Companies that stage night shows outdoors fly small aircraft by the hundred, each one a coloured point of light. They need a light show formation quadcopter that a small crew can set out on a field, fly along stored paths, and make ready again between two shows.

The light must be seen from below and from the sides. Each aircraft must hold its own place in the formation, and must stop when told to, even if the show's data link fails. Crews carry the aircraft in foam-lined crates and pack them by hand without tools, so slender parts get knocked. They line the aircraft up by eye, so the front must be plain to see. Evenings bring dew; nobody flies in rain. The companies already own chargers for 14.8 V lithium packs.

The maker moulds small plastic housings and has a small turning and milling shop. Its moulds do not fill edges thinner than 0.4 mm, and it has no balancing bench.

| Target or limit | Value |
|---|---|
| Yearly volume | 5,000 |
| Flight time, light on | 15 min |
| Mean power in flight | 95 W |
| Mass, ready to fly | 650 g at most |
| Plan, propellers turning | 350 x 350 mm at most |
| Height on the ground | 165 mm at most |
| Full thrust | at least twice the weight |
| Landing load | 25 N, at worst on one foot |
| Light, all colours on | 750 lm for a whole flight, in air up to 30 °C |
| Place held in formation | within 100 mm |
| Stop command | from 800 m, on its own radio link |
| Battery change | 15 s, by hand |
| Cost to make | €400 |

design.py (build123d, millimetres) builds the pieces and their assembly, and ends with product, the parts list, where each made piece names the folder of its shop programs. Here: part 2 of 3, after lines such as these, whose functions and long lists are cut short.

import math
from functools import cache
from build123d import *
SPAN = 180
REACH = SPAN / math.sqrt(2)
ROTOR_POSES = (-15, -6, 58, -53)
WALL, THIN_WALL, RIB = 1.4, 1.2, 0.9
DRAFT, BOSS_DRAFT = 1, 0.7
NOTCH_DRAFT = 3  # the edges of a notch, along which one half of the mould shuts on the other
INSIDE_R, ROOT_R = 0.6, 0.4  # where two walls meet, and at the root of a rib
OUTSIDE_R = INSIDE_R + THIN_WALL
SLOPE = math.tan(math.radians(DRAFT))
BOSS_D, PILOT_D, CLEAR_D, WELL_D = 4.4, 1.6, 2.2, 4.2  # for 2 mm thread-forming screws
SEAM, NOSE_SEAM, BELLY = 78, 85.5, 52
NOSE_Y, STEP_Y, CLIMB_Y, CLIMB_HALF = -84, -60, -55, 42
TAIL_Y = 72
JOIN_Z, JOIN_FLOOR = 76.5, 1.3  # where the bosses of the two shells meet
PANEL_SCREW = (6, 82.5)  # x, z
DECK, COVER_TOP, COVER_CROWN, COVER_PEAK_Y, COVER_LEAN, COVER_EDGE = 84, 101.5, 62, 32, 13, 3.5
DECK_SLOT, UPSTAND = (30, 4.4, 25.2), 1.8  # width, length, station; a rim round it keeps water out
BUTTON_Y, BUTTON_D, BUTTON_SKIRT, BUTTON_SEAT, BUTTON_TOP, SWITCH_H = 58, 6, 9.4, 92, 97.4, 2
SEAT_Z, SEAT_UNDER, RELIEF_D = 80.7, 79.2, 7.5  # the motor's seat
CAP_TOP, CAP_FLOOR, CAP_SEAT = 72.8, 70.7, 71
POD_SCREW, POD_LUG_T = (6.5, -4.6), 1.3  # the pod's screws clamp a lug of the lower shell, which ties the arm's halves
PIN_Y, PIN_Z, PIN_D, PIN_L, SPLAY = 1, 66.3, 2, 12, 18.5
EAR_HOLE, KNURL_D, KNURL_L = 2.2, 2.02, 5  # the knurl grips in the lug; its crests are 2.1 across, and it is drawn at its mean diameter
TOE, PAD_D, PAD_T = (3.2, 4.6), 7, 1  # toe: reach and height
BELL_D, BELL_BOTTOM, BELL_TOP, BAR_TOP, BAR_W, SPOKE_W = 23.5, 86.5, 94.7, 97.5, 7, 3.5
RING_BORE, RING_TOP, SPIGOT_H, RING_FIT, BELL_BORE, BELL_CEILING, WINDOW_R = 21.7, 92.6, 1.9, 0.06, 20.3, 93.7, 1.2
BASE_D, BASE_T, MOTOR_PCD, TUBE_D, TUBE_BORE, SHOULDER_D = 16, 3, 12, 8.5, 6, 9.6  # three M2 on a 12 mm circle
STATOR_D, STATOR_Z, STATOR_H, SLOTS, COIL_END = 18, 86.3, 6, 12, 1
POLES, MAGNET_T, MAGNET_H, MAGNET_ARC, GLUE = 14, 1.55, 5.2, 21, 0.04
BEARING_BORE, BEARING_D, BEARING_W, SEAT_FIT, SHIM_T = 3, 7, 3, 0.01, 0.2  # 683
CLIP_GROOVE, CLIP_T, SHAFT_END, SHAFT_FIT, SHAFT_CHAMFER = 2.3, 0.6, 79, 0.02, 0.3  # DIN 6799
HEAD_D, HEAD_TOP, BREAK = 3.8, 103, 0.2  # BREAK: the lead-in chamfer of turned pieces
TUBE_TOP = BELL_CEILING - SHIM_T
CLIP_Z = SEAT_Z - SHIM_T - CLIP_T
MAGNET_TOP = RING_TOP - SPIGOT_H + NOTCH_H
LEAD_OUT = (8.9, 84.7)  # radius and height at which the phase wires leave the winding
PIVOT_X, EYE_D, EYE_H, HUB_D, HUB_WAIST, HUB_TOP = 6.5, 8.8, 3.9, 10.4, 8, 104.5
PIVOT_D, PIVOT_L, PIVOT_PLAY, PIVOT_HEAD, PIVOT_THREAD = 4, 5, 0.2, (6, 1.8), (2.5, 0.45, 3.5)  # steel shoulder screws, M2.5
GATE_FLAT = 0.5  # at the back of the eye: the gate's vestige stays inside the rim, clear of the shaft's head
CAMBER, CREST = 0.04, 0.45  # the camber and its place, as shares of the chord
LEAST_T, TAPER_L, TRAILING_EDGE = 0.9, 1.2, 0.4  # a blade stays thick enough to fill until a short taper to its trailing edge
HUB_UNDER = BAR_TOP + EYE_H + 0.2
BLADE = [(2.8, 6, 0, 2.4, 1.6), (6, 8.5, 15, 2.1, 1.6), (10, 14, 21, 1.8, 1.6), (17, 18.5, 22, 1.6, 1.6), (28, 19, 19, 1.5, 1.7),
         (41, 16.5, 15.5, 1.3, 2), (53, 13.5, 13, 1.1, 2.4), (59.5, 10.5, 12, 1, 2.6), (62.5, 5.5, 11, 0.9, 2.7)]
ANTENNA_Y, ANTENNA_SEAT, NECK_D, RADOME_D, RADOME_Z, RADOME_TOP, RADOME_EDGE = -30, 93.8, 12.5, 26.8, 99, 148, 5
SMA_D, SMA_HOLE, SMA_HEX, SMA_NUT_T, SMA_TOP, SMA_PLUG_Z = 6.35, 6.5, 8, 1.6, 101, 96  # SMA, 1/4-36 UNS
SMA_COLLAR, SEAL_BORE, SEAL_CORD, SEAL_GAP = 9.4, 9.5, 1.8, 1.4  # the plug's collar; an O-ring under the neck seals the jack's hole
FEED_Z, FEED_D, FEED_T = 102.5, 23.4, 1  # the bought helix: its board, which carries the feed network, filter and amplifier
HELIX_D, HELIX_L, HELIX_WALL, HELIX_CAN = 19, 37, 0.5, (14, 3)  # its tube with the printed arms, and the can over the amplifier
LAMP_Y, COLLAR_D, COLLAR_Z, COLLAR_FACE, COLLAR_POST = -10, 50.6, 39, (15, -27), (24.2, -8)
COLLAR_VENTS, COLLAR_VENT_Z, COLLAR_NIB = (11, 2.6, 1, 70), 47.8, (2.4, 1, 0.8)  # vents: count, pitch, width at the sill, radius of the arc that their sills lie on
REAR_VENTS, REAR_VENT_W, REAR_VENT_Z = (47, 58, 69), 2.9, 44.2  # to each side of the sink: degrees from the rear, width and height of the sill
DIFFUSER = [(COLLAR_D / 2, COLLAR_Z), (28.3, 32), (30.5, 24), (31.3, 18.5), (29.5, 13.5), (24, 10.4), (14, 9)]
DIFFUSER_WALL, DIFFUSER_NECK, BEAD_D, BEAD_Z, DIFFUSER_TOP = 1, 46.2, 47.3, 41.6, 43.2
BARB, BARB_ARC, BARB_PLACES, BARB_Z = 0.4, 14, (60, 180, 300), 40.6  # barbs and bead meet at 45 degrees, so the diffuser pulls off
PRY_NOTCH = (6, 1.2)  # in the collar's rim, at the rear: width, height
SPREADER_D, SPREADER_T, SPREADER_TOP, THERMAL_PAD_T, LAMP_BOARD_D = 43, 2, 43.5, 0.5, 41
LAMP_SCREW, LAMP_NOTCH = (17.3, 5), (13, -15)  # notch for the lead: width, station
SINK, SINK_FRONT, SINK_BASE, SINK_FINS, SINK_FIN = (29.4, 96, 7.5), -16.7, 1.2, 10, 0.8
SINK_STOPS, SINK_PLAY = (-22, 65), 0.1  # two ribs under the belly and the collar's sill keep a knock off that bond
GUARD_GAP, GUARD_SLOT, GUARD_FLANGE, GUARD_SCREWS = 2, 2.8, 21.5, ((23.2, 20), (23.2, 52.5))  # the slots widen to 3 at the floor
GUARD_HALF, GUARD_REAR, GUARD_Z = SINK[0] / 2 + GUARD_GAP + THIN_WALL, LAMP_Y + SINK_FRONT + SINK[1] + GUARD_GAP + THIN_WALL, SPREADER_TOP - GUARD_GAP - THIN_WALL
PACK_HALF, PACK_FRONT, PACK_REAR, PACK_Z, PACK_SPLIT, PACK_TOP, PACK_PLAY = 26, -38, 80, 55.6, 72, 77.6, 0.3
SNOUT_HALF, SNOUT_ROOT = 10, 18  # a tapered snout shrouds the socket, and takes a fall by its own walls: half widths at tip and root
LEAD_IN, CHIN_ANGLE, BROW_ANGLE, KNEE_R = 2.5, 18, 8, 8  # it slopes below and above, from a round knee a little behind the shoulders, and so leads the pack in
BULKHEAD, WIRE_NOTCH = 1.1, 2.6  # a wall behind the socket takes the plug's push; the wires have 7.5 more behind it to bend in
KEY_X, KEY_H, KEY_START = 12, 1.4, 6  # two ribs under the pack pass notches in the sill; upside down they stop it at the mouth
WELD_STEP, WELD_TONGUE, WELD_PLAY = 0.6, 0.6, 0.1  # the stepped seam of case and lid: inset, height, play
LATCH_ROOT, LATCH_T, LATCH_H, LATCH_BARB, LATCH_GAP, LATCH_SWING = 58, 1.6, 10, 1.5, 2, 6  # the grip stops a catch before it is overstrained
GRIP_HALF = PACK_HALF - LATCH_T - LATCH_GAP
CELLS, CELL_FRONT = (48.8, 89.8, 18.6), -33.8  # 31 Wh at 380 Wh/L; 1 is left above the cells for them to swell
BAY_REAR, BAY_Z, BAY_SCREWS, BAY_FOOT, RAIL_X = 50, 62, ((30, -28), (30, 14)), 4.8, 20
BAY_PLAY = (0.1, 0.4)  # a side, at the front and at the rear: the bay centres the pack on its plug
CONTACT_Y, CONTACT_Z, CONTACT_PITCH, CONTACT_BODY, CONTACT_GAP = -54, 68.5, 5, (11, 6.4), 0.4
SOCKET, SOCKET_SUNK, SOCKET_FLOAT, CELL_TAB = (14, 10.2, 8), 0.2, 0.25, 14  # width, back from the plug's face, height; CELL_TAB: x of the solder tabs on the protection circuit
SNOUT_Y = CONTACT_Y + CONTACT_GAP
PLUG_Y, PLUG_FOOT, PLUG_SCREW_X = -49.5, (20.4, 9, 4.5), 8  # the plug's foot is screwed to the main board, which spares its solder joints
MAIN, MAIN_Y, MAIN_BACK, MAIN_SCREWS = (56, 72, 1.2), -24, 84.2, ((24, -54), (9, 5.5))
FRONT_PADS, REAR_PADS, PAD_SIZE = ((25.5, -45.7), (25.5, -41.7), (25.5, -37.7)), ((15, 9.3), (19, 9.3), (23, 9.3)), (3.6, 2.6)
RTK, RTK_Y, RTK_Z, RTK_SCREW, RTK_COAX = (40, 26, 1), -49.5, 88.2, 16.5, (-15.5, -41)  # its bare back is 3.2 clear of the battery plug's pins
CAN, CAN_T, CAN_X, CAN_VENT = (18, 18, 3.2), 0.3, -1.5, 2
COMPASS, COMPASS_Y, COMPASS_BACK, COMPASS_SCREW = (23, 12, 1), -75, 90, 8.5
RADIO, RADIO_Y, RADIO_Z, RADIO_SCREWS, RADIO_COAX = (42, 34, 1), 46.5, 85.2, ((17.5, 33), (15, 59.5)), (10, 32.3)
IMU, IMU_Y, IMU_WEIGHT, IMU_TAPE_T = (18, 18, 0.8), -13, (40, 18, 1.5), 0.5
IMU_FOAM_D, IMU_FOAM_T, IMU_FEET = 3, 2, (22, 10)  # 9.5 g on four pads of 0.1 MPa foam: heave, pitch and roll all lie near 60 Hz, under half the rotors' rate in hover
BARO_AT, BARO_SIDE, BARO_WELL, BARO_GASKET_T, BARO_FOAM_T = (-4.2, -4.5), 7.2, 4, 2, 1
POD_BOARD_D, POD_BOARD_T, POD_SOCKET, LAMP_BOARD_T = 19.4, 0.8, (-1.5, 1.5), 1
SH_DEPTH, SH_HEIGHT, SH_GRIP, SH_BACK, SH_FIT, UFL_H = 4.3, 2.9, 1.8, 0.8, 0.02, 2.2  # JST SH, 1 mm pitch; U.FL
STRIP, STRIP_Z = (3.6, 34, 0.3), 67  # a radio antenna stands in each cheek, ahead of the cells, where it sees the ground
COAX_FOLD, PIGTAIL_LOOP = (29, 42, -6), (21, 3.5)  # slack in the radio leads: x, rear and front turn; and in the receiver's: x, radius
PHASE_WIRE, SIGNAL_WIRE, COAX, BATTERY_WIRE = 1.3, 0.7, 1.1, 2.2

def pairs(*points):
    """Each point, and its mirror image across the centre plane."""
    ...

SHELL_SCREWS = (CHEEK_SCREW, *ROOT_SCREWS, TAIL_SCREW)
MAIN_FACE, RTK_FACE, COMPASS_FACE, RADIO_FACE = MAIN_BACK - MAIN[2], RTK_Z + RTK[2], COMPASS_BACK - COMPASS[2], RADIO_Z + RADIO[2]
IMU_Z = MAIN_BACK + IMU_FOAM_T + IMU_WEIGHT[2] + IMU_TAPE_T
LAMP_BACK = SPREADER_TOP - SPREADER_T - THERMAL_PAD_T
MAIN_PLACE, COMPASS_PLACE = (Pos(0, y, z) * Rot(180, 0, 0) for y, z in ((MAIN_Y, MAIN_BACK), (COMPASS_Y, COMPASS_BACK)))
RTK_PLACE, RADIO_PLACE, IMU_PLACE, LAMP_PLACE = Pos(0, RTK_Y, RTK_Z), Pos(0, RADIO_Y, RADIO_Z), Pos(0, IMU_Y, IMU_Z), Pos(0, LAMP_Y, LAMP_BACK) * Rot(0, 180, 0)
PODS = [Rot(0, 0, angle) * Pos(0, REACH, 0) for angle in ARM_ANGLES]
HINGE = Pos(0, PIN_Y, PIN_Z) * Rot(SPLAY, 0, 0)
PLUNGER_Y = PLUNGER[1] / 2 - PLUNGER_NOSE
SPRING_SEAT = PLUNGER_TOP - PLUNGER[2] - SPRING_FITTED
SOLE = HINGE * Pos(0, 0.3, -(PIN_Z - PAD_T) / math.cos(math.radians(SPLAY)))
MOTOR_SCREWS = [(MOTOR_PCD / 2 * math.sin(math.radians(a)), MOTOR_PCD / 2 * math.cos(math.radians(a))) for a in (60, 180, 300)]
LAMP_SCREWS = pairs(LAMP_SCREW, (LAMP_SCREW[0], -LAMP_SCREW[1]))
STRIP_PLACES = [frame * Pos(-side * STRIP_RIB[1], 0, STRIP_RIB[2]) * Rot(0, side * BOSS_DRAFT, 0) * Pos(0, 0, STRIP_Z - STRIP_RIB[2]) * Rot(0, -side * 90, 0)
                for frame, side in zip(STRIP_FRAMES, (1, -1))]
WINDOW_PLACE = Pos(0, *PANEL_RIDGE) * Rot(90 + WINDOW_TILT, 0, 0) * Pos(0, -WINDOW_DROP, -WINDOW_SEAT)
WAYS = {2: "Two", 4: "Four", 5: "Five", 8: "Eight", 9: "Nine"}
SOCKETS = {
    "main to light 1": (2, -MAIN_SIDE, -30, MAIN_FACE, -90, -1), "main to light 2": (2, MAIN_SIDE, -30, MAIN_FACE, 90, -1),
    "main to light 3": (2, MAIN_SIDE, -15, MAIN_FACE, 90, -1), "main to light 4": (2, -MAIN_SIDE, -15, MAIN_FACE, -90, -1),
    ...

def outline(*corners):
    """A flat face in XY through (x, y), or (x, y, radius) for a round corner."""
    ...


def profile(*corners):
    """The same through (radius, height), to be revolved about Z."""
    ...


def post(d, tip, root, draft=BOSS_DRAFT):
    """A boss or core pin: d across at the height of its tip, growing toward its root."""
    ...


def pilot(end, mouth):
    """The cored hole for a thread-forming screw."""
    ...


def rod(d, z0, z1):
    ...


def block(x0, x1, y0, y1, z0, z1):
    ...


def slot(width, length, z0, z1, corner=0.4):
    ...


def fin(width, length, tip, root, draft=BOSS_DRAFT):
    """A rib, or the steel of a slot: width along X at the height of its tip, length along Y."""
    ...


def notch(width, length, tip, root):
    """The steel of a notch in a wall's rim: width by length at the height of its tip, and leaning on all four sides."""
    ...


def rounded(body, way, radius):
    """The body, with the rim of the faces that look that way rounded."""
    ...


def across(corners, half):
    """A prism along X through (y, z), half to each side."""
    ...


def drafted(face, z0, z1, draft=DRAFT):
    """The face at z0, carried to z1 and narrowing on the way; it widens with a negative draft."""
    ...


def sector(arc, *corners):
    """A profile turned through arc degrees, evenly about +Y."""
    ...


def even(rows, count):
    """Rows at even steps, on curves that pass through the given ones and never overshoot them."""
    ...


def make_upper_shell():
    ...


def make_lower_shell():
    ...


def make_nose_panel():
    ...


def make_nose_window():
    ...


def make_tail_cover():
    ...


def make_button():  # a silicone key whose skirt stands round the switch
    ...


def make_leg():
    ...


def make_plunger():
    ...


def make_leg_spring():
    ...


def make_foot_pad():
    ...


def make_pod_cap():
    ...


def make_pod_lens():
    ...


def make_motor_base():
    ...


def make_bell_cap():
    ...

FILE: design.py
def make_flux_ring():
    with BuildPart() as ring:
        with BuildSketch(Plane.XY.offset(BELL_BOTTOM)):
            Circle(BELL_D / 2)
            Circle(RING_BORE / 2, mode=Mode.SUBTRACT)
        extrude(amount=RING_TOP - BELL_BOTTOM)
    return ring.part


def make_motor_shaft():
    shank, head, groove, c = BEARING_BORE / 2, HEAD_D / 2, CLIP_GROOVE / 2, SHAFT_CHAMFER
    with BuildPart() as shaft:
        revolve(profile((0, SHAFT_END), (shank - c, SHAFT_END), (shank, SHAFT_END + c), (shank, CLIP_Z), (groove, CLIP_Z), (groove, CLIP_Z + CLIP_T + 0.05),
                        (shank, CLIP_Z + CLIP_T + 0.05), (shank, BAR_TOP), (head, BAR_TOP), (head, HEAD_TOP - c), (head - c, HEAD_TOP), (0, HEAD_TOP)), Axis.Z)
    return shaft.part


def make_stator_core():
    with BuildPart() as core:
        with BuildSketch(Plane.XY.offset(STATOR_Z)):
            Circle(STATOR_D / 2)
            Circle(STATOR_D / 2 - 0.7, mode=Mode.SUBTRACT)
            with PolarLocations(STATOR_D / 2, SLOTS, 180 / SLOTS):
                Rectangle(2, 1, mode=Mode.SUBTRACT)
            with PolarLocations(STATOR_D / 2 - 2.3, SLOTS):
                Rectangle(4, 1.2)
            Circle(TUBE_D / 2 + 0.9)
            Circle(TUBE_D / 2 + GLUE, mode=Mode.SUBTRACT)
        extrude(amount=STATOR_H)
    return core.part


def make_stator_winding():
    inner, outer, (lead_r, lead_z) = TUBE_D / 2 + 1, STATOR_D / 2 - 0.9, LEAD_OUT
    with BuildPart() as winding:
        with BuildSketch(*(Plane((Rot(0, 0, a) * Pos(inner, 0, STATOR_Z + STATOR_H / 2)).position, x_dir=(0, 0, 1), z_dir=(math.cos(math.radians(a)), math.sin(math.radians(a)), 0))
                           for a in range(0, 360, 360 // SLOTS))):
            RectangleRounded(STATOR_H + 2 * COIL_END, 2.7, 0.9)
            Rectangle(STATOR_H, 1.2, mode=Mode.SUBTRACT)
        extrude(amount=outer - inner)
        revolve(profile((inner + 1.2, lead_z + 0.2), (outer - 0.3, lead_z + 0.2), (outer - 0.3, lead_z + 0.9), (inner + 1.2, lead_z + 0.9)), Axis.Z)  # cross-overs
        add(block(-2.4, 2.4, -lead_r - 0.8, 1 - outer, lead_z, lead_z + 0.8))  # the three joints to the phase wires
    return winding.part


def make_magnet():
    outer, top = RING_BORE / 2 - GLUE, MAGNET_TOP
    with BuildPart() as magnet:
        add(sector(MAGNET_ARC, (outer - MAGNET_T, top - MAGNET_H), (outer, top - MAGNET_H), (outer, top), (outer - MAGNET_T, top)))
    return magnet.part


def blade_edges(hand):
    """Trailing and leading edge, and the thickness between them, at each station of a blade; hand 1 turns anticlockwise."""
    for x, chord, pitch, thick, z in even(BLADE, 16):
        half = Vector(0, hand * math.cos(math.radians(pitch)), math.sin(math.radians(pitch))) * (chord / 2)
        yield Vector(x, 0, z) - half, Vector(x, 0, z) + half, thick


def mean_line(trail, nose):
    """The control points of a section's cambered mean line, from the nose to where the taper starts."""
    chord = trail - nose
    return nose, nose, nose + chord * CREST + Vector(0, 0, 2 * CAMBER * chord.length), trail - chord.normalized() * TAPER_L + Vector(0, 0, 4 * CAMBER * TAPER_L)


def blade(hand):
    least, land = Vector(0, 0, LEAST_T / 2), Vector(0, 0, TRAILING_EDGE / 2)
    sections = []
    for trail, nose, thick in blade_edges(hand):  # a cambered aerofoil with a round nose
        _, _, crest, heel = mean_line(trail, nose)
        swell = Vector(0, 0, 0.6 * thick)
        foil = Edge.make_bspline([heel + least, crest + swell, nose + swell, nose - swell, crest - swell, heel - least], [0] * 4 + [1] * 2 + [2] * 4, 3)
        sections.append(Wire([foil, *Wire.make_polygon([heel - least, trail - land, trail + land, heel + least], close=False).edges()]))
    with BuildPart() as part:
        add(Solid.make_loft(sections))
        revolve(profile((0, 0), (EYE_D / 2, 0, 0.4), (EYE_D / 2, EYE_H, 0.4), (0, EYE_H)), Axis.Z)
        split(bisect_by=Plane.YZ.offset(GATE_FLAT - EYE_D / 2))
        Hole((PIVOT_D + PIVOT_PLAY) / 2)
    return part.part


def make_anticlockwise_blade():
    return blade(1)


def make_clockwise_blade():
    return blade(-1)


def make_hub_cap():
    with BuildPart() as hub:
        with BuildSketch(Plane.XY.offset(HUB_UNDER)) as plan:
            Rectangle(2 * PIVOT_X, HUB_WAIST)
            with Locations(*pairs((PIVOT_X, 0))):
                Circle(HUB_D / 2)
            fillet([v for v in plan.vertices() if abs(v.X) < PIVOT_X], 4)
        extrude(amount=HUB_TOP - HUB_UNDER)
        fillet(hub.faces().sort_by(Axis.Z)[-1].edges(), 1)
        with Locations(*pairs((PIVOT_X, 0, HUB_TOP))):
            CounterBoreHole(PIVOT_D / 2 + 0.05, PIVOT_HEAD[0] / 2 + 0.1, HUB_TOP - BAR_TOP - PIVOT_L)
        add(rod(HEAD_D + 0.1, HUB_UNDER, HEAD_TOP), mode=Mode.SUBTRACT)  # it rests on the shaft's head, clear of the blades
    return hub.part


# Antenna

def make_antenna_base():
    neck, disc, spigot, low = NECK_D / 2, RADOME_D / 2, RADOME_D / 2 - THIN_WALL - 0.1, ANTENNA_SEAT + SEAL_GAP
    with BuildPart() as base:
        revolve(profile((neck - THIN_WALL, low), (neck - 0.1, low), (neck, RADOME_Z), (disc, RADOME_Z, 0.5), (disc, RADOME_Z + THIN_WALL), (spigot, RADOME_Z + THIN_WALL),
                        (spigot, FEED_Z - 0.3), (spigot - 0.3, FEED_Z), (spigot - THIN_WALL, FEED_Z), (spigot - THIN_WALL, RADOME_Z + THIN_WALL),
                        (0, RADOME_Z + THIN_WALL), (0, SMA_PLUG_Z), (neck - THIN_WALL - 0.05, SMA_PLUG_Z)), Axis.Z)
        add(hexagon(SMA_HEX + 0.1, low, FEED_Z), mode=Mode.SUBTRACT)  # turns the plug
    return base.part


def make_radome():
    foot, low = RADOME_D / 2, RADOME_Z + THIN_WALL
    top = foot - (RADOME_TOP - low) * SLOPE * 0.7
    with BuildPart() as radome:
        revolve(profile((foot, low), (top, RADOME_TOP, RADOME_EDGE), (0, RADOME_TOP), (0, RADOME_TOP - THIN_WALL),
                        (top - THIN_WALL, RADOME_TOP - THIN_WALL, RADOME_EDGE - THIN_WALL), (foot - THIN_WALL, low)), Axis.Z)
    return radome.part


def make_helix_antenna():  # bought matched and tuned for the radome
    face, tube, (can, can_h) = FEED_Z + FEED_T, HELIX_D / 2, HELIX_CAN
    with BuildPart() as helix:
        revolve(profile((0, FEED_Z), (FEED_D / 2, FEED_Z), (FEED_D / 2, face), (tube, face), (tube, face + HELIX_L), (tube - HELIX_WALL, face + HELIX_L),
                        (tube - HELIX_WALL, face), (can / 2, face), (can / 2, face + can_h), (0, face + can_h)), Axis.Z)
    return helix.part


# Lamp

def collar_plan(inset):
    half, front = COLLAR_FACE
    return (Face(Wire.make_circle(COLLAR_D / 2 - inset)) + outline((inset - half, front + inset), (half - inset, front + inset), (half - inset, 0), (inset - half, 0))).face()


def collar_vents():
    count, pitch, width, arc = COLLAR_VENTS
    front = [Pos(x, COLLAR_FACE[1]) * notch(width, 4, COLLAR_VENT_Z + arc - math.sqrt(arc ** 2 - x ** 2), BELLY) for x in (pitch * (k - count // 2) for k in range(count))]
    rear = [Rot(0, 0, angle) * Pos(0, COLLAR_D / 2) * notch(REAR_VENT_W, 4, REAR_VENT_Z, BELLY) for angle, in pairs(*zip(REAR_VENTS))]
    return [*front, *rear, Pos(0, COLLAR_D / 2 - 3) * notch(SINK[0] + 0.6, 10, SPREADER_TOP - SINK_PLAY, BELLY)]  # the last lets the sink out


def make_lamp_collar():
    bore = COLLAR_D / 2 - WALL
    with BuildPart() as collar:
        add(drafted(collar_plan(0), COLLAR_Z, BELLY, -DRAFT))
        with Locations(*pairs(COLLAR_POST)):
            add(post(BOSS_D, COLLAR_Z, BELLY))
        add([drafted(collar_plan(WALL), SPREADER_TOP, BELLY, -DRAFT), post(2 * bore, SPREADER_TOP, COLLAR_Z, DRAFT)], mode=Mode.SUBTRACT)
        with Locations(*pairs(COLLAR_POST)):  # bosses for the screws from the belly
            add(post(BOSS_D - 0.3, BELLY, SPREADER_TOP, DRAFT))
        with Locations(*LAMP_SCREWS):
            add(post(BOSS_D, BELLY - 2, SPREADER_TOP, DRAFT))
        with Locations(*(Pos(math.copysign(LAMP_SCREW[0] + bore + 1, x) / 2, y) * Rot(0, 0, 90) for x, y in LAMP_SCREWS)):
            add(fin(THIN_WALL, bore - LAMP_SCREW[0] - 1, BELLY - 3, SPREADER_TOP))
        add(Pos(0, COLLAR_FACE[1] + COLLAR_NIB[1] / 2) * slot(*COLLAR_NIB[:2], COLLAR_Z - COLLAR_NIB[2], COLLAR_Z))
        tip = BEAD_D / 2 - BARB
        add([Rot(0, 0, a) * sector(BARB_ARC, (bore + 0.3, COLLAR_Z), (bore, COLLAR_Z), (tip, BARB_Z - 0.3), (tip, BARB_Z), (bore + 0.3, BARB_Z + bore + 0.3 - tip)) for a in BARB_PLACES])
        add([*(Pos(*at) * pilot(BELLY, SPREADER_TOP) for at in LAMP_SCREWS), *(Pos(*at) * rod(PILOT_D, BELLY - 5.4, BELLY) for at in pairs(COLLAR_POST))], mode=Mode.SUBTRACT)
        add([*collar_vents(), Pos(0, COLLAR_D / 2) * fin(PRY_NOTCH[0], 4, COLLAR_Z + PRY_NOTCH[1], COLLAR_Z - 1)], mode=Mode.SUBTRACT)
    return collar.part


def diffuser_body(top=DIFFUSER_TOP):
    neck, bead, floor, under = DIFFUSER_NECK / 2, BEAD_D / 2, DIFFUSER[-1][1], BARB_Z + BARB + 0.05
    with BuildPart() as bulb:
        with BuildSketch(Plane.XZ):
            with BuildLine():
                Polyline(DIFFUSER[-1], (0, floor), (0, top), (neck, top), (neck, BEAD_Z + 1.4), (bead, BEAD_Z + 0.3), (bead, under), (neck, under - bead + neck),
                         (neck, COLLAR_Z), DIFFUSER[0])
                Spline(*DIFFUSER, tangents=((0.45, -1), (-1, 0)))
            make_face()
        revolve(axis=Axis.Z)
    return bulb.part


def make_diffuser():
    bulb = diffuser_body()
    with BuildPart() as diffuser:
        add(bulb)
        offset(amount=-DIFFUSER_WALL, openings=diffuser.faces().sort_by(Axis.Z)[-1])
    return diffuser.part


def lamp_disc(d, thickness):
    """A disc of the lamp's stack, with four screw holes and a notch for the lead."""
    width, station = LAMP_NOTCH
    with BuildPart() as disc:
        with BuildSketch() as plan:
            Circle(d / 2)
            with Locations((0, station)):
                Rectangle(width, d, align=(Align.CENTER, Align.MAX), mode=Mode.SUBTRACT)
            fillet([v for v in plan.vertices() if v.Y < 0], 1)
            with Locations(*LAMP_SCREWS):
                Circle(CLEAR_D / 2 if d == LAMP_BOARD_D else 1.5, mode=Mode.SUBTRACT)
        extrude(amount=thickness)
    return disc.part


def make_heat_spreader():
    return lamp_disc(SPREADER_D, SPREADER_T)


def make_thermal_pad():
    return lamp_disc(SPREADER_D - 0.5, THERMAL_PAD_T)


def sink_section():
    width, _, height = SINK
    pitch = (width - SINK_FIN) / (SINK_FINS - 1)
    fins = [k * pitch - width / 2 for k in range(SINK_FINS)]
    comb = [corner for x in fins for corner in ((x, SINK_BASE), (x, height), (x + SINK_FIN, height), (x + SINK_FIN, SINK_BASE))]
    return [(-width / 2, 0), *comb[1:-1], (width / 2, 0)]


def make_heat_sink():
    with BuildPart() as sink:
        extrude(profile(*sink_section()), SINK[1] / 2, both=True)
    return sink.part


def guard_plan(inset=0):
    half, rear, r = GUARD_HALF - inset, GUARD_REAR - inset, 3 - inset
    return outline((-half, LAMP_Y, r), (half, LAMP_Y, r), (half, rear, r), (-half, rear, r))


def make_lamp_guard():
    """A trough round the fins, open toward the belly and cut short behind the collar."""
    boss, slot_top, under = BELLY - 6.8, BELLY - 3, GUARD_Z - 1
    with BuildPart() as guard:
        add([drafted(guard_plan(), GUARD_Z, BELLY, -DRAFT), block(-GUARD_FLANGE, GUARD_FLANGE, LAMP_Y, GUARD_REAR - 4, BELLY - THIN_WALL, BELLY),
             *(Pos(*at) * post(BOSS_D, boss, BELLY) for at in pairs(*GUARD_SCREWS)),
             *(Pos(0, y) * Rot(0, 0, 90) * fin(THIN_WALL, 2 * x, boss, BELLY) for x, y in GUARD_SCREWS)])
        add([drafted(guard_plan(THIN_WALL), GUARD_Z + THIN_WALL, BELLY + 1, -DRAFT), Pos(0, LAMP_Y) * rod(COLLAR_D + 6, under, BELLY + 1)], mode=Mode.SUBTRACT)
        add([*(Pos(0, 45) * at * Rot(0, 0, 90) * fin(GUARD_SLOT, 18, slot_top, under) for at in GridLocations(21, 5, 2, 9).local_locations),
             *(Pos(0, GUARD_REAR - 1.5) * at * fin(GUARD_SLOT, 5, slot_top, under) for at in GridLocations(5, 0, 6, 1).local_locations),
             *(Pos(*at) * rod(PILOT_D, BELLY - 5.4, BELLY) for at in pairs(*GUARD_SCREWS))], mode=Mode.SUBTRACT)
    return guard.part


# Battery and bay

def pack_plan(inset=0):
    half, grip, front, root, rear = PACK_HALF - inset, GRIP_HALF - inset, PACK_FRONT + inset, LATCH_ROOT - inset, PACK_REAR - inset
    flare = math.atan2(SNOUT_ROOT - SNOUT_HALF, PACK_FRONT - SNOUT_Y)
    narrower = inset * (1 - math.sin(flare)) / math.cos(flare)
    side = [(SNOUT_HALF - narrower, SNOUT_Y + inset, 2.5 - inset), (SNOUT_ROOT - narrower, front, 1 + inset), (half, front, 2.5 - inset), (half, root, 2.5 - inset), (grip, root, 0.8 + inset), (grip, rear, 4 - inset)]
    return outline(*side, *((-x, *rest) for x, *rest in reversed(side)))


def latch():
    """The right sprung arm, with its round root, its finger pad, and a barb whose tip leans like the edge that it catches behind."""
    outer, inner, catch, low = PACK_HALF, PACK_HALF - LATCH_T, TAIL_Y - WALL - 0.4, PACK_SPLIT - LATCH_H
    arm = outline((inner - 1, LATCH_ROOT), (inner - 1, LATCH_ROOT - 3), (outer, LATCH_ROOT - 3), (outer, catch - 5), (outer + LATCH_BARB, catch - 0.6), (outer + LATCH_BARB, catch), (outer, catch),
                  (outer, TAIL_Y + 1), (outer + 1.2, TAIL_Y + 2.5), (outer + 1.2, PACK_REAR, 1), (inner, PACK_REAR), (inner, LATCH_ROOT, LATCH_T / 2))
    tip = outer + LATCH_BARB - LATCH_H * math.tan(math.radians(NOTCH_DRAFT))
    beyond_tip = Solid.extrude(Pos(0, TAIL_Y) * profile((tip, low), (tip + 2, low), (tip + 2, PACK_SPLIT), (outer + LATCH_BARB, PACK_SPLIT)), (0, LATCH_ROOT - TAIL_Y, 0))
    return drafted(arm, PACK_SPLIT, low, DRAFT / 2).cut(beyond_tip)


def pack_wedge(inset=0):
    """All between the pack's floor and roof, with the slopes of its snout."""
    def side(z, angle):
        tip, knee = SNOUT_Y - 2, PACK_FRONT + LEAD_IN + inset * math.tan(math.radians(abs(angle) / 2))
        return [(tip, z + (knee - tip) * math.tan(math.radians(angle))), (knee, z, KNEE_R - inset), (SPAN, z)]

    return across([*side(PACK_Z + inset, CHIN_ANGLE), *reversed(side(PACK_TOP - inset, -BROW_ANGLE))], SPAN)


def socket_notch():
    """The socket's mouth floats in it."""
    return Pos(0, SNOUT_Y) * notch(CONTACT_BODY[0] + 2 * SOCKET_FLOAT, 3, CONTACT_Z - CONTACT_BODY[1] / 2 - SOCKET_FLOAT, PACK_SPLIT + 2 * WELD_TONGUE)


def case_room():
    """The room in the case, less the bulkhead behind the socket, which is notched for the wires, and the rib under the socket."""
    back, brim = CONTACT_Y + SOCKET[1] + 0.15, PACK_SPLIT + WELD_TONGUE
    whole = rounded(drafted(pack_plan(THIN_WALL), brim, PACK_Z, DRAFT / 2) & pack_wedge(THIN_WALL), (0, 0, -1), INSIDE_R)
    with BuildPart() as room:
        add(whole)
        add(Pos(0, back + BULKHEAD / 2) * Rot(0, 0, 90) * fin(BULKHEAD, 2 * SNOUT_ROOT, brim, PACK_Z, DRAFT / 2), mode=Mode.SUBTRACT)
        fillet([e for e in room.edges(Select.NEW) if e.center().Z < PACK_SPLIT], ROOT_R)
        add(whole & block(-SNOUT_ROOT, SNOUT_ROOT, back - 1, back + BULKHEAD + 1, PACK_SPLIT - 0.2, brim))
        with Locations(*pairs((CONTACT_PITCH / 2, back))):
            add(fin(WIRE_NOTCH, 6, CONTACT_Z - WIRE_NOTCH / 2, brim))
        add(Pos(0, (SNOUT_Y + back) / 2) * fin(RIB, back - SNOUT_Y + 1, CONTACT_Z - SOCKET[2] / 2 - SOCKET_FLOAT, PACK_Z), mode=Mode.SUBTRACT)
    return room.part


def make_battery_case():
    room = case_room()
    with BuildPart() as case:
        add(rounded(drafted(pack_plan(), PACK_SPLIT, PACK_Z - 1, DRAFT / 2) & pack_wedge(), (0, 0, -1), OUTSIDE_R))
        add(drafted(pack_plan(WELD_STEP + WELD_PLAY), PACK_SPLIT, PACK_SPLIT + WELD_TONGUE))
        add([latch(), latch().mirror(Plane.YZ)])
        add(room, mode=Mode.SUBTRACT)
        with Locations(*pairs((KEY_X, (PACK_FRONT + KEY_START + LATCH_ROOT) / 2))):
            add(fin(RIB, LATCH_ROOT - PACK_FRONT - KEY_START, PACK_Z - KEY_H, PACK_Z))
        add(socket_notch(), mode=Mode.SUBTRACT)
    return case.part


def make_battery_lid():
    with BuildPart() as lid:
        add(rounded(drafted(pack_plan(), PACK_SPLIT, PACK_TOP + 1) & pack_wedge(), (0, 0, 1), OUTSIDE_R))
        room = rounded(drafted(pack_plan(THIN_WALL), PACK_SPLIT, PACK_TOP) & pack_wedge(THIN_WALL), (0, 0, 1), INSIDE_R)
        add([room, drafted(pack_plan(WELD_STEP), PACK_SPLIT, PACK_SPLIT + WELD_TONGUE)], mode=Mode.SUBTRACT)
    return lid.part


def bay_body(more=0):
    """The room in the bay, or with more its outside. Its front wall stops the pack's shoulders, and its open end leans."""
    lean = more + (PACK_SPLIT - BAY_Z) * SLOPE
    (narrow, wide), front, rear = (PACK_HALF + play + lean for play in BAY_PLAY), PACK_FRONT - lean, BAY_REAR + 5
    body = drafted(outline((-narrow, front, 2 + more), (narrow, front, 2 + more), (wide, rear, 2 + more), (-wide, rear, 2 + more)), BAY_Z, PACK_TOP + PACK_PLAY + more)
    return rounded(body, (0, 0, 1), INSIDE_R + more).cut(Pos(0, BAY_REAR + 5) * notch(4 * PACK_HALF, 10, BAY_Z, SEAM + 2))


def bay_notch():
    """The pack's snout reaches out through it to the plug."""
    return Pos(0, PACK_FRONT) * notch(2 * SNOUT_ROOT + 2, 4, PACK_TOP + PACK_PLAY, BAY_Z - 1)


def make_battery_bay():
    with BuildPart() as bay:
        add(bay_body(THIN_WALL))
        with BuildSketch(Plane.XY.offset(BAY_Z)):
            with Locations(*((0, y) for _, y in BAY_SCREWS)):
                SlotOverall(2 * BAY_SCREWS[0][0] + BAY_FOOT, BAY_FOOT)
            with Locations(*pairs(*BAY_SCREWS)):
                Circle(CLEAR_D / 2, mode=Mode.SUBTRACT)
        extrude(amount=THIN_WALL)
        add([bay_body(), bay_notch()], mode=Mode.SUBTRACT)
        with BuildSketch(Plane.XY.offset(PACK_TOP - 1)):
            with Locations((0, (PACK_FRONT + BAY_REAR) / 2)), GridLocations(24, 26, 2, 3):  # air for the cells
                RectangleRounded(14, 18, 3)
        extrude(amount=4, mode=Mode.SUBTRACT)
    return bay.part


def make_cell_pack():
    width, length, height = CELLS
    with BuildPart() as pack:
        with BuildSketch(Plane.XZ):
            with Locations((0, height / 2)), GridLocations(0, height / 4, 1, 4):
                RectangleRounded(width, height / 4, 1.5)
        extrude(amount=-length)
        add(block(-width / 2 + 2, width / 2 - 2, -1.2, 0, 2, height - 2))  # protection circuit
        with Locations(*pairs((CELL_TAB + 1.5, -2, CONTACT_Z - PACK_Z - THIN_WALL))):
            Box(3, 1.8, 3)
    return pack.part


def make_battery_plug():
    (width, height), (across_foot, along_foot, foot), middle, top = CONTACT_BODY, PLUG_FOOT, PLUG_Y - CONTACT_Y, MAIN_FACE - CONTACT_Z
    with BuildPart() as plug:
        neck = top - SH_HEIGHT - 0.3  # the head hangs ahead of the foot, under the compass lead's socket
        head = across([(-6, -height / 2), (0, -height / 2), (0, neck - 3.6), (2, neck - 3.6), (middle, top - foot), (middle, neck), (-6, neck)], width / 2)
        add([head, Pos(0, middle) * slot(across_foot, along_foot, top - foot, top, 0.1)])
        with Locations(*pairs((CONTACT_PITCH / 2, 0, -2))):  # blades, with pointed tips
            add(Solid.extrude(outline((-0.4, 0), (0.4, 0), (0.4, 5.2), (0.1, 6), (-0.1, 6), (-0.4, 5.2)), (0, 0, 4)))
        with Locations(*pairs((CONTACT_PITCH / 2, middle))):
            add(rod(1.8, top, MAIN_BACK + 0.8 - CONTACT_Z))
        with Locations(*pairs((PLUG_SCREW_X, middle))):
            add(rod(PILOT_D, top - foot, top), mode=Mode.SUBTRACT)
    return plug.part


def make_battery_socket():
    (mouth, mouth_h), (width, back, height), face = CONTACT_BODY, SOCKET, CONTACT_GAP + SOCKET_SUNK
    with BuildPart() as socket:
        add([block(-mouth / 2, mouth / 2, face, back, -mouth_h / 2, mouth_h / 2), block(-width / 2, width / 2, CONTACT_GAP + THIN_WALL + 0.15, back, -height / 2, height / 2)])
        with Locations(*pairs((CONTACT_PITCH / 2, face, -2.4))):  # slots, with funnels
            add(Solid.extrude(outline((-1, 0), (1, 0), (0.4, 1.2), (0.4, 6.4), (-0.4, 6.4), (-0.4, 1.2)), (0, 0, 4.8)), mode=Mode.SUBTRACT)
    return socket.part


# Boards and what they carry. A board that faces down is turned over about X, so its holes lie at -y

def plate(size, corner, holes=(), d=CLEAR_D):
    with BuildPart() as part:
        with BuildSketch():
            RectangleRounded(*size[:2], corner)
            if holes:
                with Locations(*holes):
                    Circle(d / 2, mode=Mode.SUBTRACT)
        extrude(amount=size[2])
    return part.part


def make_main_board():
    bare = plate(MAIN, 2, [(x, MAIN_Y - y) for x, y in pairs(*MAIN_SCREWS, (PLUG_SCREW_X, PLUG_Y))])
    with BuildPart() as board:
        add(bare)
        with Locations(*pairs((CONTACT_PITCH / 2, MAIN_Y - PLUG_Y))):
            Hole(1)
    return board.part


def make_rtk_board():
    return plate(RTK, 2, pairs((RTK_SCREW, 0)))


def make_compass_board():
    return plate(COMPASS, 2, pairs((COMPASS_SCREW, 0)))


def make_radio_board():
    return plate(RADIO, 4, [(x, y - RADIO_Y) for x, y in pairs(*RADIO_SCREWS)])


def make_imu_board():
    return plate(IMU, 2)


def make_imu_foam():
    with BuildPart() as pad:
        with BuildSketch():
            Circle(IMU_FOAM_D / 2)
        extrude(amount=IMU_FOAM_T)
    return pad.part


def make_imu_weight():
    return plate(IMU_WEIGHT, 2)


def make_imu_tape():
    return plate((*IMU[:2], IMU_TAPE_T), 2)


def make_barometer_gasket():
    return plate((BARO_SIDE, BARO_SIDE, BARO_GASKET_T), 1, [(0, 0)], BARO_WELL)


def make_barometer_foam():
    return plate((BARO_SIDE, BARO_SIDE, BARO_FOAM_T), 1)


def make_lamp_board():
    return lamp_disc(LAMP_BOARD_D, LAMP_BOARD_T)


def make_pod_board():
    with BuildPart() as board:
        with BuildSketch():
            Circle(POD_BOARD_D / 2 + 0.4)
            with Locations(*pairs(POD_SCREW)):
                Circle(CLEAR_D / 2, mode=Mode.SUBTRACT)
        extrude(amount=POD_BOARD_T)
    return board.part


def make_shield_can():
    width, length, height = CAN
    x, t = width / 2, CAN_T
    with BuildPart() as can:
        extrude(profile((-x, height), (-x, 0, 2 * t), (x, 0, 2 * t), (x, height), (x - t, height), (x - t, t, t), (t - x, t, t), (t - x, height)), length / 2, both=True)
        Hole(CAN_VENT / 2)
    return can.part

def signal_socket(ways):
    with BuildPart() as socket:
        add(block(-ways / 2 - 1, ways / 2 + 1, 0, SH_DEPTH, 0, SH_HEIGHT))
        add(block(-ways / 2 - 0.5, ways / 2 + 0.5, 0, SH_DEPTH - 1.2, 0.5, SH_HEIGHT - 0.5), mode=Mode.SUBTRACT)
        add(block(-0.3, 0.3, 0, SH_DEPTH - 1.2, 0.5, 0.9))  # key
    return socket.part


def signal_plug(ways):
    half = (ways + 1 + SH_FIT) / 2
    with BuildPart() as plug:
        add(block(-half, half, 0, SH_DEPTH - 1.2, 0.5, SH_HEIGHT - 0.5))
        add(block(-0.3, 0.3, 0, SH_DEPTH, 0, 0.9), mode=Mode.SUBTRACT)
        add(block(-ways / 2 - 1, ways / 2 + 1, -SH_GRIP, 0, 0.1, SH_HEIGHT - 0.1))
    return plug.part


def make_coax_plug():  # U.FL socket and plug, mated; the lead leaves toward -Y
    with BuildPart() as plug:
        add([block(-1.3, 1.3, -1.3, 1.3, 0, 0.4), rod(2.2, 0.4, UFL_H), block(-0.7, 0.7, -3, 0, UFL_H - 1.4, UFL_H)])
    return plug.part


def hexagon(across_flats, z0, z1):
    r = across_flats / math.sqrt(3)
    return Solid.extrude(Pos(0, 0, z0) * outline(*((r * math.cos(k * math.pi / 3), r * math.sin(k * math.pi / 3)) for k in range(6))), (0, 0, z1 - z0))


def make_sma_jack():
    shoulder = ANTENNA_SEAT - WALL
    with BuildPart() as jack:
        add([rod(SMA_D, shoulder, SMA_TOP), hexagon(SMA_HEX, shoulder - 2, shoulder), block(-4.5, 2.5, -2.5, 2.5, shoulder - 5.5, shoulder - 2)])
    return jack.part


def make_sma_nut():
    with BuildPart() as nut:
        add(hexagon(SMA_HEX, ANTENNA_SEAT, ANTENNA_SEAT + SMA_NUT_T))
        add(rod(SMA_D, ANTENNA_SEAT, SMA_TOP), mode=Mode.SUBTRACT)
    return nut.part


def make_sma_plug():
    with BuildPart() as plug:
        add([hexagon(SMA_HEX, SMA_PLUG_Z, RADOME_Z + THIN_WALL), rod(SMA_COLLAR, RADOME_Z + THIN_WALL, FEED_Z)])
        add(rod(SMA_D, SMA_PLUG_Z, SMA_TOP), mode=Mode.SUBTRACT)
    return plug.part


def make_strip_antenna():  # its lead comes soldered on, and leaves toward +Y
    width, length, thick = STRIP
    with BuildPart() as strip:
        add([block(-width / 2, width / 2, -length / 2, length / 2, 0, thick), block(-0.8, 0.8, -2.5, 0, 0, thick + 1.3)])
    return strip.part


# Standard parts

def pan_screw(length, tapping):
    """A 2 mm pan head screw with a cross recess: thread-forming, or ISO 7045 M2."""
    head, high, tip, point = (1.9, 1.66, 0.2, 1.6) if tapping else (2, 1.6, 0.75, 0.24)
    with BuildPart() as screw:
        revolve(profile((0, -length), (tip, -length), (1, point - length), (1, 0), (head, 0), (head, 0.8), (1.25, high), (0, high)), Axis.Z)
        with BuildSketch(Plane.XY.offset(high)):
            Rectangle(2, 0.45)
            Rectangle(0.45, 2)
        extrude(amount=-0.9, mode=Mode.SUBTRACT)
    return screw.part


def make_hub_screw():
    (head, high), (thread, _, length), shoulder = PIVOT_HEAD, PIVOT_THREAD, PIVOT_D / 2
    with BuildPart() as screw:
        revolve(profile((0, -length), (thread / 2 - 0.3, -length), (thread / 2, 0.3 - length), (thread / 2, 0), (shoulder, 0), (shoulder, PIVOT_L), (head / 2, PIVOT_L),
                        (head / 2, PIVOT_L + high - 0.3), (head / 2 - 0.3, PIVOT_L + high), (0, PIVOT_L + high)), Axis.Z)
        add(hexagon(2, PIVOT_L + 0.3, PIVOT_L + high), mode=Mode.SUBTRACT)
    return screw.part


def ring(bore, outside, width):
    with BuildPart() as part:
        with BuildSketch():
            Circle(outside / 2)
            Circle(bore / 2, mode=Mode.SUBTRACT)
        extrude(amount=width)
    return part.part


def make_bearing_outer_ring():  # with its shields
    with BuildPart() as part:
        revolve(profile((BEARING_D / 2, 0), (BEARING_D / 2, BEARING_W), (2.85, BEARING_W), (2.85, BEARING_W - 0.3), (2.2, BEARING_W - 0.3), (2.2, 0.3), (2.85, 0.3), (2.85, 0)), Axis.Z)
    return part.part


def make_clip():
    with BuildPart() as clip:
        with BuildSketch():
            Circle(3)
            Circle(CLIP_GROOVE / 2, mode=Mode.SUBTRACT)
            Rectangle(6, 1.94, align=(Align.MIN, Align.CENTER), mode=Mode.SUBTRACT)
        extrude(amount=CLIP_T)
    return clip.part


def make_antenna_seal():  # drawn round, so it reaches into neck and shell
    with BuildPart() as seal:
        Torus((SEAL_BORE + SEAL_CORD) / 2, SEAL_CORD / 2)
    return seal.part


def make_hinge_pin():
    shank, knurl, end, grip = PIN_D / 2, KNURL_D / 2, PIN_L / 2, KNURL_L / 2
    with BuildPart() as pin:
        revolve(profile((0, -end), (shank - BREAK, -end), (shank, BREAK - end), (shank, -grip - BREAK), (knurl, -grip), (knurl, grip), (shank, grip + BREAK),
                        (shank, end - BREAK), (shank - BREAK, end), (0, end)), Axis.Z)
    return pin.part


# Leads

def socket_place(name):
    """Where a signal socket lies: its mouth at the origin, opening toward -Y, its board under it."""
    _, x, y, z, heading, way = SOCKETS[name]
    return Pos(x, y, z) * Rot(0, 0, heading) * Rot(0, 0 if way > 0 else 180, 0)


def plug_end(name, pin, out=0):
    """Where a wire leaves a plug, or out further on; pin counts from the middle, along +X of the unturned socket."""
    return (socket_place(name) * Pos(pin * SOCKETS[name][5], -SH_GRIP - out, SH_HEIGHT / 2)).position


def lead(d, finish, points, bodies=None):
    """A cable along straight runs, each corner rounded as widely as the runs allow, up to four diameters."""
    points = [Vector(*p) for p in points]
    bodies = bodies or ["airframe"] * len(points)
    runs = [b - a for a, b in zip(points, points[1:])]
    wanted = [0, *(4 * d * math.tan(math.radians(a.get_angle(b)) / 2) for a, b in zip(runs, runs[1:])), 0]
    share = [min(1, run.length / max(wanted[k] + wanted[k + 1], 1e-6)) for k, run in enumerate(runs)]
    through = [(bodies[0], points[0], runs[0])]
    for k in range(1, len(runs)):
        cut = wanted[k] * min(share[k - 1], share[k])
        for spot, run in ((points[k] - runs[k - 1].normalized() * cut, runs[k - 1]), (points[k] + runs[k].normalized() * cut, runs[k])):
            if (spot - through[-1][1]).length > 0.3 and (spot - points[-1]).length > 0.3:
                through.append((bodies[k], spot, run))
    through.append((bodies[-1], points[-1], runs[-1]))
    return {"d": d, "finish": finish, "through": [[body, [round(v, 3) for v in spot], [round(v, 4) for v in way.normalized()]] for body, spot, way in through]}


def on_arm(k, aside, r, z):
    """A point in arm k: r from the middle of the aircraft, and aside toward its waist."""
    out = PODS[k].position
    return Vector(math.copysign(r + aside, out.X) / math.sqrt(2), math.copysign(r - aside, out.Y) / math.sqrt(2), z)


def arm_leads(k):
    """Three phase wires and the pair for the status light."""
    side, front, leads = math.copysign(1, PODS[k].position.X), k < 2, []
    for n, ((x, y), colour) in enumerate(zip(FRONT_PADS if front else REAR_PADS, ("black", "red", "yellow"))):
        lane, lying = 1.45 * (n - 1), MAIN_FACE - PHASE_WIRE / 2
        start = [(side * x, y, lying), (side * (x + 3), y, lying)] if front else [(side * x, y, lying), (side * x, y + 3, lying), (side * (x + 0.5), y + 8.5, 81.1), on_arm(k, lane - 4.6, 41, 81.1)]
        run = [on_arm(k, lane - 4.8, 56, 78.6), on_arm(k, lane - 1.6, 65, 77.8)] if front else [on_arm(k, lane - 4.6, 54, 79.3), on_arm(k, lane - 1.6, 66, 79)]
        rise = [on_arm(k, lane, 92, 79), on_arm(k, lane, 108, 80.1), on_arm(k, lane, REACH - LEAD_OUT[0], 80.1), on_arm(k, lane, REACH - LEAD_OUT[0], LEAD_OUT[1])]
        leads.append(lead(PHASE_WIRE, f"{colour} plastic", start + run + rise))
    socket = f"main to light {k + 1}"
    for n, colour in enumerate(("black", "red") if k % 2 else ("red", "black")):
        pin, lane, aside = (n - 0.5) * side * (1 if front else -1), 3.2 + 2 * n, 2.5 * (2 * n - 1)
        start = [plug_end(socket, pin), plug_end(socket, pin, 2 + n)]
        start += [on_arm(k, lane, 54, 78)] if front else [(side * (31.5 + n), -4, 78.5), on_arm(k, lane, 39, 78.3), on_arm(k, lane, 54, 78)]
        run = [on_arm(k, lane - 2.2, 66, 76.4), on_arm(k, aside, 92, 76.9), on_arm(k, aside, 106, 77.5), on_arm(k, aside, 113, 77)]
        light, outer = f"status light {k + 1}", colour == "black"
        bow = [(2.5, -8, 76.6), (3, -3.4, 76), (6.6, -0.6, 75.4)] if outer else [(-2.5, -8, 76.6), (-2.5, -2.4, 76.2), (4.6, -2.4, 75)]  # slack to plug the board in below the pod
        end = [plug_end(light, outer - 0.5, 6.2 if outer else 4.3), plug_end(light, outer - 0.5)]
        leads.append(lead(SIGNAL_WIRE, f"{colour} plastic", start + run + [(PODS[k] * Pos(at)).position for at in bow] + end))
    return leads


def radio_coax(place):
    """A strip antenna's own lead, to the radio. Its fold beside the bay lets the shells lie side by side while it is plugged in."""
    start, bend = ((place * Pos(0, y, STRIP[2] + COAX / 2 + 0.1)).position for y in (0, 7))
    (x, y), high, (lane, rear, front), over = RADIO_COAX, RADIO_FACE + UFL_H - 0.7, COAX_FOLD, PACK_TOP + PACK_PLAY + THIN_WALL + 0.7
    middle, side = (STRIP_Z + over) / 2, math.copysign(1, start.X)
    way = [(lane + 1, PACK_FRONT, STRIP_Z - 0.5), (lane + 1, rear, STRIP_Z - 0.5), (lane + 1, rear, middle), (lane, front, middle), (lane, front, over), (lane, 9, over),
           (x, 18, over), (x, DECK_SLOT[2], over), (x, DECK_SLOT[2], high), (x, y - 3, high)]
    return lead(COAX, "light grey plastic", [start, bend, *((side * u, v, w) for u, v, w in way)])


def receiver_coax():
    """The SMA jack's pigtail, 70 long. Its loop lets the receiver be plugged in outside the shell."""
    (reach, half), (x, y), low, high = PIGTAIL_LOOP, RTK_COAX, 88.5, RTK_FACE + UFL_H - 0.7
    front, rear = ANTENNA_Y - half + 0.5, ANTENNA_Y + half + 0.5
    return lead(COAX, "black plastic", [(4.5, ANTENNA_Y, low), (8, ANTENNA_Y, low), (12, front, low), (reach, front, low), (reach, rear, low), (x, rear, low), (x, y + 6, high), (x, y + 3, high)])


def ribbon(first, second, way):
    """The wires between two plugs. way gives the (y, z, part) of each corner, part being the share of the way in x from the first plug to the second; the wires run side by side."""
    ways, leads = SOCKETS[first][0], []
    for n in range(ways):
        pin = n - (ways - 1) / 2
        a, b = (plug_end(name, pin * (1 if SOCKETS[name][4] == 0 else -1)) for name in (first, second))
        corners = [(a.X + (b.X - a.X) * part, y, z if z else (a.Z if k == 0 else b.Z)) for k, (y, z, part) in enumerate(way)]
        leads.append(lead(SIGNAL_WIRE, f"{('red', 'black')[n] if n < 2 else 'white'} plastic", [a, *corners, b]))
    return leads


if __name__ == "__main__":
    UP = Rot(180, 0, 0)  # a screw driven upward, or a part that hangs under its board
    rotors = [Pos(pod.position) * Rot(0, 0, pose) for pod, pose in zip(PODS, ROTOR_POSES)]
    pivots = [[rotor * Rot(0, 0, half) * Pos(PIVOT_X, 0, BAR_TOP) for half in (0, 180)] for rotor in rotors]
    hinges = [pod * HINGE for pod in PODS]
    bearing_z = (SEAT_Z, TUBE_TOP - BEARING_W)
    mast, lamp = Pos(0, ANTENNA_Y, 0), Pos(0, LAMP_Y, 0)
    sockets = {ways: [name for name in SOCKETS if SOCKETS[name][0] == ways] for ways in WAYS}

    pod_cap, pod_lens, pod_board, leg, foot_pad, hinge_pin = make_pod_cap(), make_pod_lens(), make_pod_board(), make_leg(), make_foot_pad(), make_hinge_pin()
    motor_base, stator_core, stator_winding, bell_cap, flux_ring = make_motor_base(), make_stator_core(), make_stator_winding(), make_bell_cap(), make_flux_ring()
    magnet, motor_shaft, clip, outer_ring = make_magnet(), make_motor_shaft(), make_clip(), make_bearing_outer_ring()
    inner_ring, shim = ring(BEARING_BORE, 4.3, BEARING_W), ring(BEARING_BORE + 0.05, 4.5, SHIM_T)
    plunger, leg_spring, imu_foam = make_plunger(), make_leg_spring(), make_imu_foam()
    anticlockwise, clockwise, hub_cap, hub_screw = make_anticlockwise_blade(), make_clockwise_blade(), make_hub_cap(), make_hub_screw()
    strip_antenna, coax_plug = make_strip_antenna(), make_coax_plug()
    screw_5, screw_6, screw_8, motor_screw = pan_screw(5, True), pan_screw(6, True), pan_screw(8, True), pan_screw(4, False)
    socket, plug = ({ways: make(ways) for ways in sockets} for make in (signal_socket, signal_plug))

    assembly = Compound(children=[
        Location() * make_upper_shell(),  # Upper shell-1
        Location() * make_lower_shell(),  # Lower shell-1
        Location() * make_nose_panel(),  # Nose panel-1
        WINDOW_PLACE * make_nose_window(),  # Nose window-1
        Location() * make_tail_cover(),  # Tail cover-1
        Pos(0, BUTTON_Y, RADIO_FACE) * make_button(),  # Button-1
        *[Pos(*at, JOIN_Z - JOIN_FLOOR) * UP * screw_6 for at in pairs(*SHELL_SCREWS)],  # Shell screw
        *[Pos(x, NOSE_Y + WALL + (NOSE_SEAM - z + 1) * SLOPE, z) * Rot(-90, 0, 0) * screw_6 for x, z in pairs(PANEL_SCREW)],  # Panel screw
        *[Pos(*at, DECK - WALL) * UP * screw_8 for at in pairs(*RADIO_SCREWS)],  # Cover screw

        *[pod * pod_cap for pod in PODS],  # Pod cap
        *[pod * pod_lens for pod in PODS],  # Pod lens
        *[pod * Pos(0, 0, CAP_TOP) * pod_board for pod in PODS],  # Status light board
        *[pod * Pos(*at, CAP_SEAT) * UP * screw_8 for pod in PODS for at in pairs(POD_SCREW)],  # Pod screw
        *[hinge * leg for hinge in hinges],  # Leg
        *[pod * Pos(SOLE.position - (0, 0, PAD_T)) * foot_pad for pod in PODS],  # Foot pad
        *[hinge * Rot(0, 90, 0) * hinge_pin for hinge in hinges],  # Hinge pin
        *[hinge * plunger for hinge in hinges],  # Plunger
        *[hinge * Pos(0, PLUNGER_Y, SPRING_SEAT) * leg_spring for hinge in hinges],  # Leg spring

        *[pod * motor_base for pod in PODS],  # Motor base
        *[pod * stator_core for pod in PODS],  # Stator core
        *[pod * stator_winding for pod in PODS],  # Stator winding
        *[pod * Pos(0, 0, z) * outer_ring for pod in PODS for z in bearing_z],  # Bearing outer ring
        *[pod * Pos(*at, SEAT_UNDER) * UP * motor_screw for pod in PODS for at in MOTOR_SCREWS],  # Motor screw
        *[rotor * Pos(0, 0, z) * inner_ring for rotor in rotors for z in bearing_z],  # Bearing inner ring
        *[rotor * bell_cap for rotor in rotors],  # Bell cap
        *[rotor * flux_ring for rotor in rotors],  # Flux ring
        *[rotor * Rot(0, 0, 360 * n / POLES) * magnet for rotor in rotors for n in range(POLES)],  # Magnet
        *[rotor * motor_shaft for rotor in rotors],  # Motor shaft
        *[rotor * Pos(0, 0, z) * shim for rotor in rotors for z in (SEAT_Z - SHIM_T, TUBE_TOP)],  # Shim
        *[rotor * Pos(0, 0, CLIP_Z) * clip for rotor in rotors],  # Shaft clip
        *[pivot * anticlockwise for pivot in pivots[0]],  # Front anticlockwise blade
        *[pivot * clockwise for pivot in pivots[1]],  # Front clockwise blade
        *[pivot * anticlockwise for pivot in pivots[2]],  # Anticlockwise blade
        *[pivot * clockwise for pivot in pivots[3]],  # Clockwise blade
        *[rotor * hub_cap for rotor in rotors],  # Hub cap
        *[pivot * hub_screw for pair in pivots for pivot in pair],  # Hub screw

        mast * Rot(0, 0, 180) * make_sma_jack(),  # SMA jack-1
        mast * make_sma_nut(),  # SMA nut-1
        mast * Pos(0, 0, ANTENNA_SEAT + SEAL_GAP / 2) * make_antenna_seal(),  # Antenna seal-1
        mast * make_sma_plug(),  # SMA plug-1
        mast * make_antenna_base(),  # Antenna base-1
        mast * make_radome(),  # Radome-1
        mast * make_helix_antenna(),  # Helix antenna-1

        lamp * make_lamp_collar(),  # Lamp collar-1
        lamp * make_diffuser(),  # Diffuser-1
        lamp * Pos(0, SINK_FRONT + SINK[1] / 2, SPREADER_TOP + SINK[2]) * UP * make_heat_sink(),  # Heat sink-1
        lamp * Pos(0, 0, SPREADER_TOP - SPREADER_T) * make_heat_spreader(),  # Heat spreader-1
        lamp * Pos(0, 0, LAMP_BACK) * make_thermal_pad(),  # Thermal pad-1
        LAMP_PLACE * make_lamp_board(),  # Lamp board-1
        *[lamp * Pos(*at, LAMP_BACK - LAMP_BOARD_T) * UP * screw_8 for at in LAMP_SCREWS],  # Lamp screw
        *[lamp * Pos(*at, BELLY + WALL) * screw_6 for at in pairs(COLLAR_POST)],  # Collar screw
        Location() * make_lamp_guard(),  # Lamp guard-1
        *[Pos(*at, BELLY + WALL) * screw_6 for at in pairs(*GUARD_SCREWS)],  # Guard screw

        Location() * make_battery_bay(),  # Battery bay-1
        *[Pos(*at, BAY_Z + THIN_WALL) * screw_6 for at in pairs(*BAY_SCREWS)],  # Bay screw
        Location() * make_battery_case(),  # Battery case-1
        Location() * make_battery_lid(),  # Battery lid-1
        Pos(0, CELL_FRONT, PACK_Z + THIN_WALL) * make_cell_pack(),  # Cell pack-1
        Pos(0, CONTACT_Y, CONTACT_Z) * make_battery_socket(),  # Battery socket-1
        Pos(0, CONTACT_Y, CONTACT_Z) * make_battery_plug(),  # Battery plug-1
        *[Pos(*at, MAIN_BACK) * screw_5 for at in pairs((PLUG_SCREW_X, PLUG_Y))],  # Plug screw

        MAIN_PLACE * make_main_board(),  # Main board-1
        *[Pos(*at, MAIN_FACE) * UP * screw_6 for at in pairs(*MAIN_SCREWS)],  # Main board screw
        RTK_PLACE * make_rtk_board(),  # RTK board-1
        Pos(CAN_X, RTK_Y, RTK_FACE + CAN[2]) * UP * make_shield_can(),  # Shield can-1
        COMPASS_PLACE * make_compass_board(),  # Compass board-1
        *[Pos(*at, RTK_Z) * UP * screw_5 for at in pairs((RTK_SCREW, RTK_Y))],  # Sensor screw
        *[Pos(*at, COMPASS_FACE) * UP * screw_5 for at in pairs((COMPASS_SCREW, COMPASS_Y))],  # Sensor screw
        RADIO_PLACE * make_radio_board(),  # Radio board-1
        *[Pos(0, IMU_Y, MAIN_BACK) * at * imu_foam for at in GridLocations(*IMU_FEET, 2, 2).local_locations],  # IMU foam
        Pos(0, IMU_Y, MAIN_BACK + IMU_FOAM_T) * make_imu_weight(),  # IMU weight-1
        Pos(0, IMU_Y, IMU_Z - IMU_TAPE_T) * make_imu_tape(),  # IMU tape-1
        IMU_PLACE * make_imu_board(),  # IMU board-1
        Pos(BARO_AT[0], IMU_Y + BARO_AT[1], IMU_Z + IMU[2]) * make_barometer_gasket(),  # Barometer gasket-1
        Pos(BARO_AT[0], IMU_Y + BARO_AT[1], IMU_Z + IMU[2] + BARO_GASKET_T) * make_barometer_foam(),  # Barometer foam-1
        Pos(*RTK_COAX, RTK_FACE) * Rot(0, 0, 180) * coax_plug,  # Coax plug-1
        *[place * strip_antenna for place in STRIP_PLACES],  # Strip antenna
        *[Pos(*at, RADIO_FACE) * coax_plug for at in pairs(RADIO_COAX)],  # Coax plug
        *[socket_place(name) * socket[2] for name in sockets[2]],  # Two-way socket
        *[socket_place(name) * socket[4] for name in sockets[4]],  # Four-way socket
        *[socket_place(name) * socket[5] for name in sockets[5]],  # Five-way socket
        *[socket_place(name) * socket[8] for name in sockets[8]],  # Eight-way socket
        *[socket_place(name) * socket[9] for name in sockets[9]],  # Nine-way socket
        *[socket_place(name) * plug[2] for name in sockets[2]],  # Two-way plug
        *[socket_place(name) * plug[4] for name in sockets[4]],  # Four-way plug
        *[socket_place(name) * plug[5] for name in sockets[5]],  # Five-way plug
        *[socket_place(name) * plug[8] for name in sockets[8]],  # Eight-way plug
        *[socket_place(name) * plug[9] for name in sockets[9]],  # Nine-way plug
    ])

    def copies(piece, count, k=0):
        """The names of the k-th run of count copies."""
        return [f"{piece}-{k * count + n + 1}" for n in range(count)]

    def made(material, finish, **more):
        return {"material": material, "finish": finish, **more}

    def bought(name, material, finish, grams, **more):
        return {"bought": name, "material": material, "finish": finish, "grams": grams, **more}

    def put(names, way, travel):
        return {"put": [names] if isinstance(names, str) else names, "from": [round(v, 4) for v in way], "travel": travel}

    def connector(name, part):
        ways = SOCKETS[name][0]
        return f"{WAYS[ways]}-way {part}-{sockets[ways].index(name) + 1}"

    def socket_step(name):
        return put(connector(name, "socket"), (0, 0, SOCKETS[name][5]), 5)

    def plug_step(name):
        return put(connector(name, "plug"), (plug_end(name, 0, 1) - plug_end(name, 0)), SH_DEPTH - 1)

    def board_of(name):
        board = name.split()[0]
        return f"Status light board-{name[-1]}" if board == "status" else f"{board[0].upper()}{board[1:]} board-1"

    def blade_of_rotor(k, n):
        return f"{('Front anticlockwise', 'Front clockwise', 'Anticlockwise', 'Clockwise')[k]} blade-{n + 1}"

    def across_arm(k):
        return (PODS[k] * Pos(1, 0, 0)).position - PODS[k].position

    ABOVE, BELOW, REAR, FRONT = (0, 0, 1), (0, 0, -1), (0, 1, 0), (0, -1, 0)
    CORNERS = range(4)
    WHITE, ORANGE, STATOR = "white plastic", "#ff7a00 plastic", "wound brushless motor stator 1806, 12 slots, 1500 rpm/V, 14.8 V 6 A"
    HELIX = ("embedded active GNSS helix antenna 23.4 x 38 with SMA plug 1/4-36, L1 1559 to 1606 MHz, right-hand circular, axial ratio 2 dB, 50 ohm, "
             "SAW filter ahead of a 28 dB low-noise amplifier, 3.3 V 15 mA")
    SMA_PITCH = 25.4 / 36
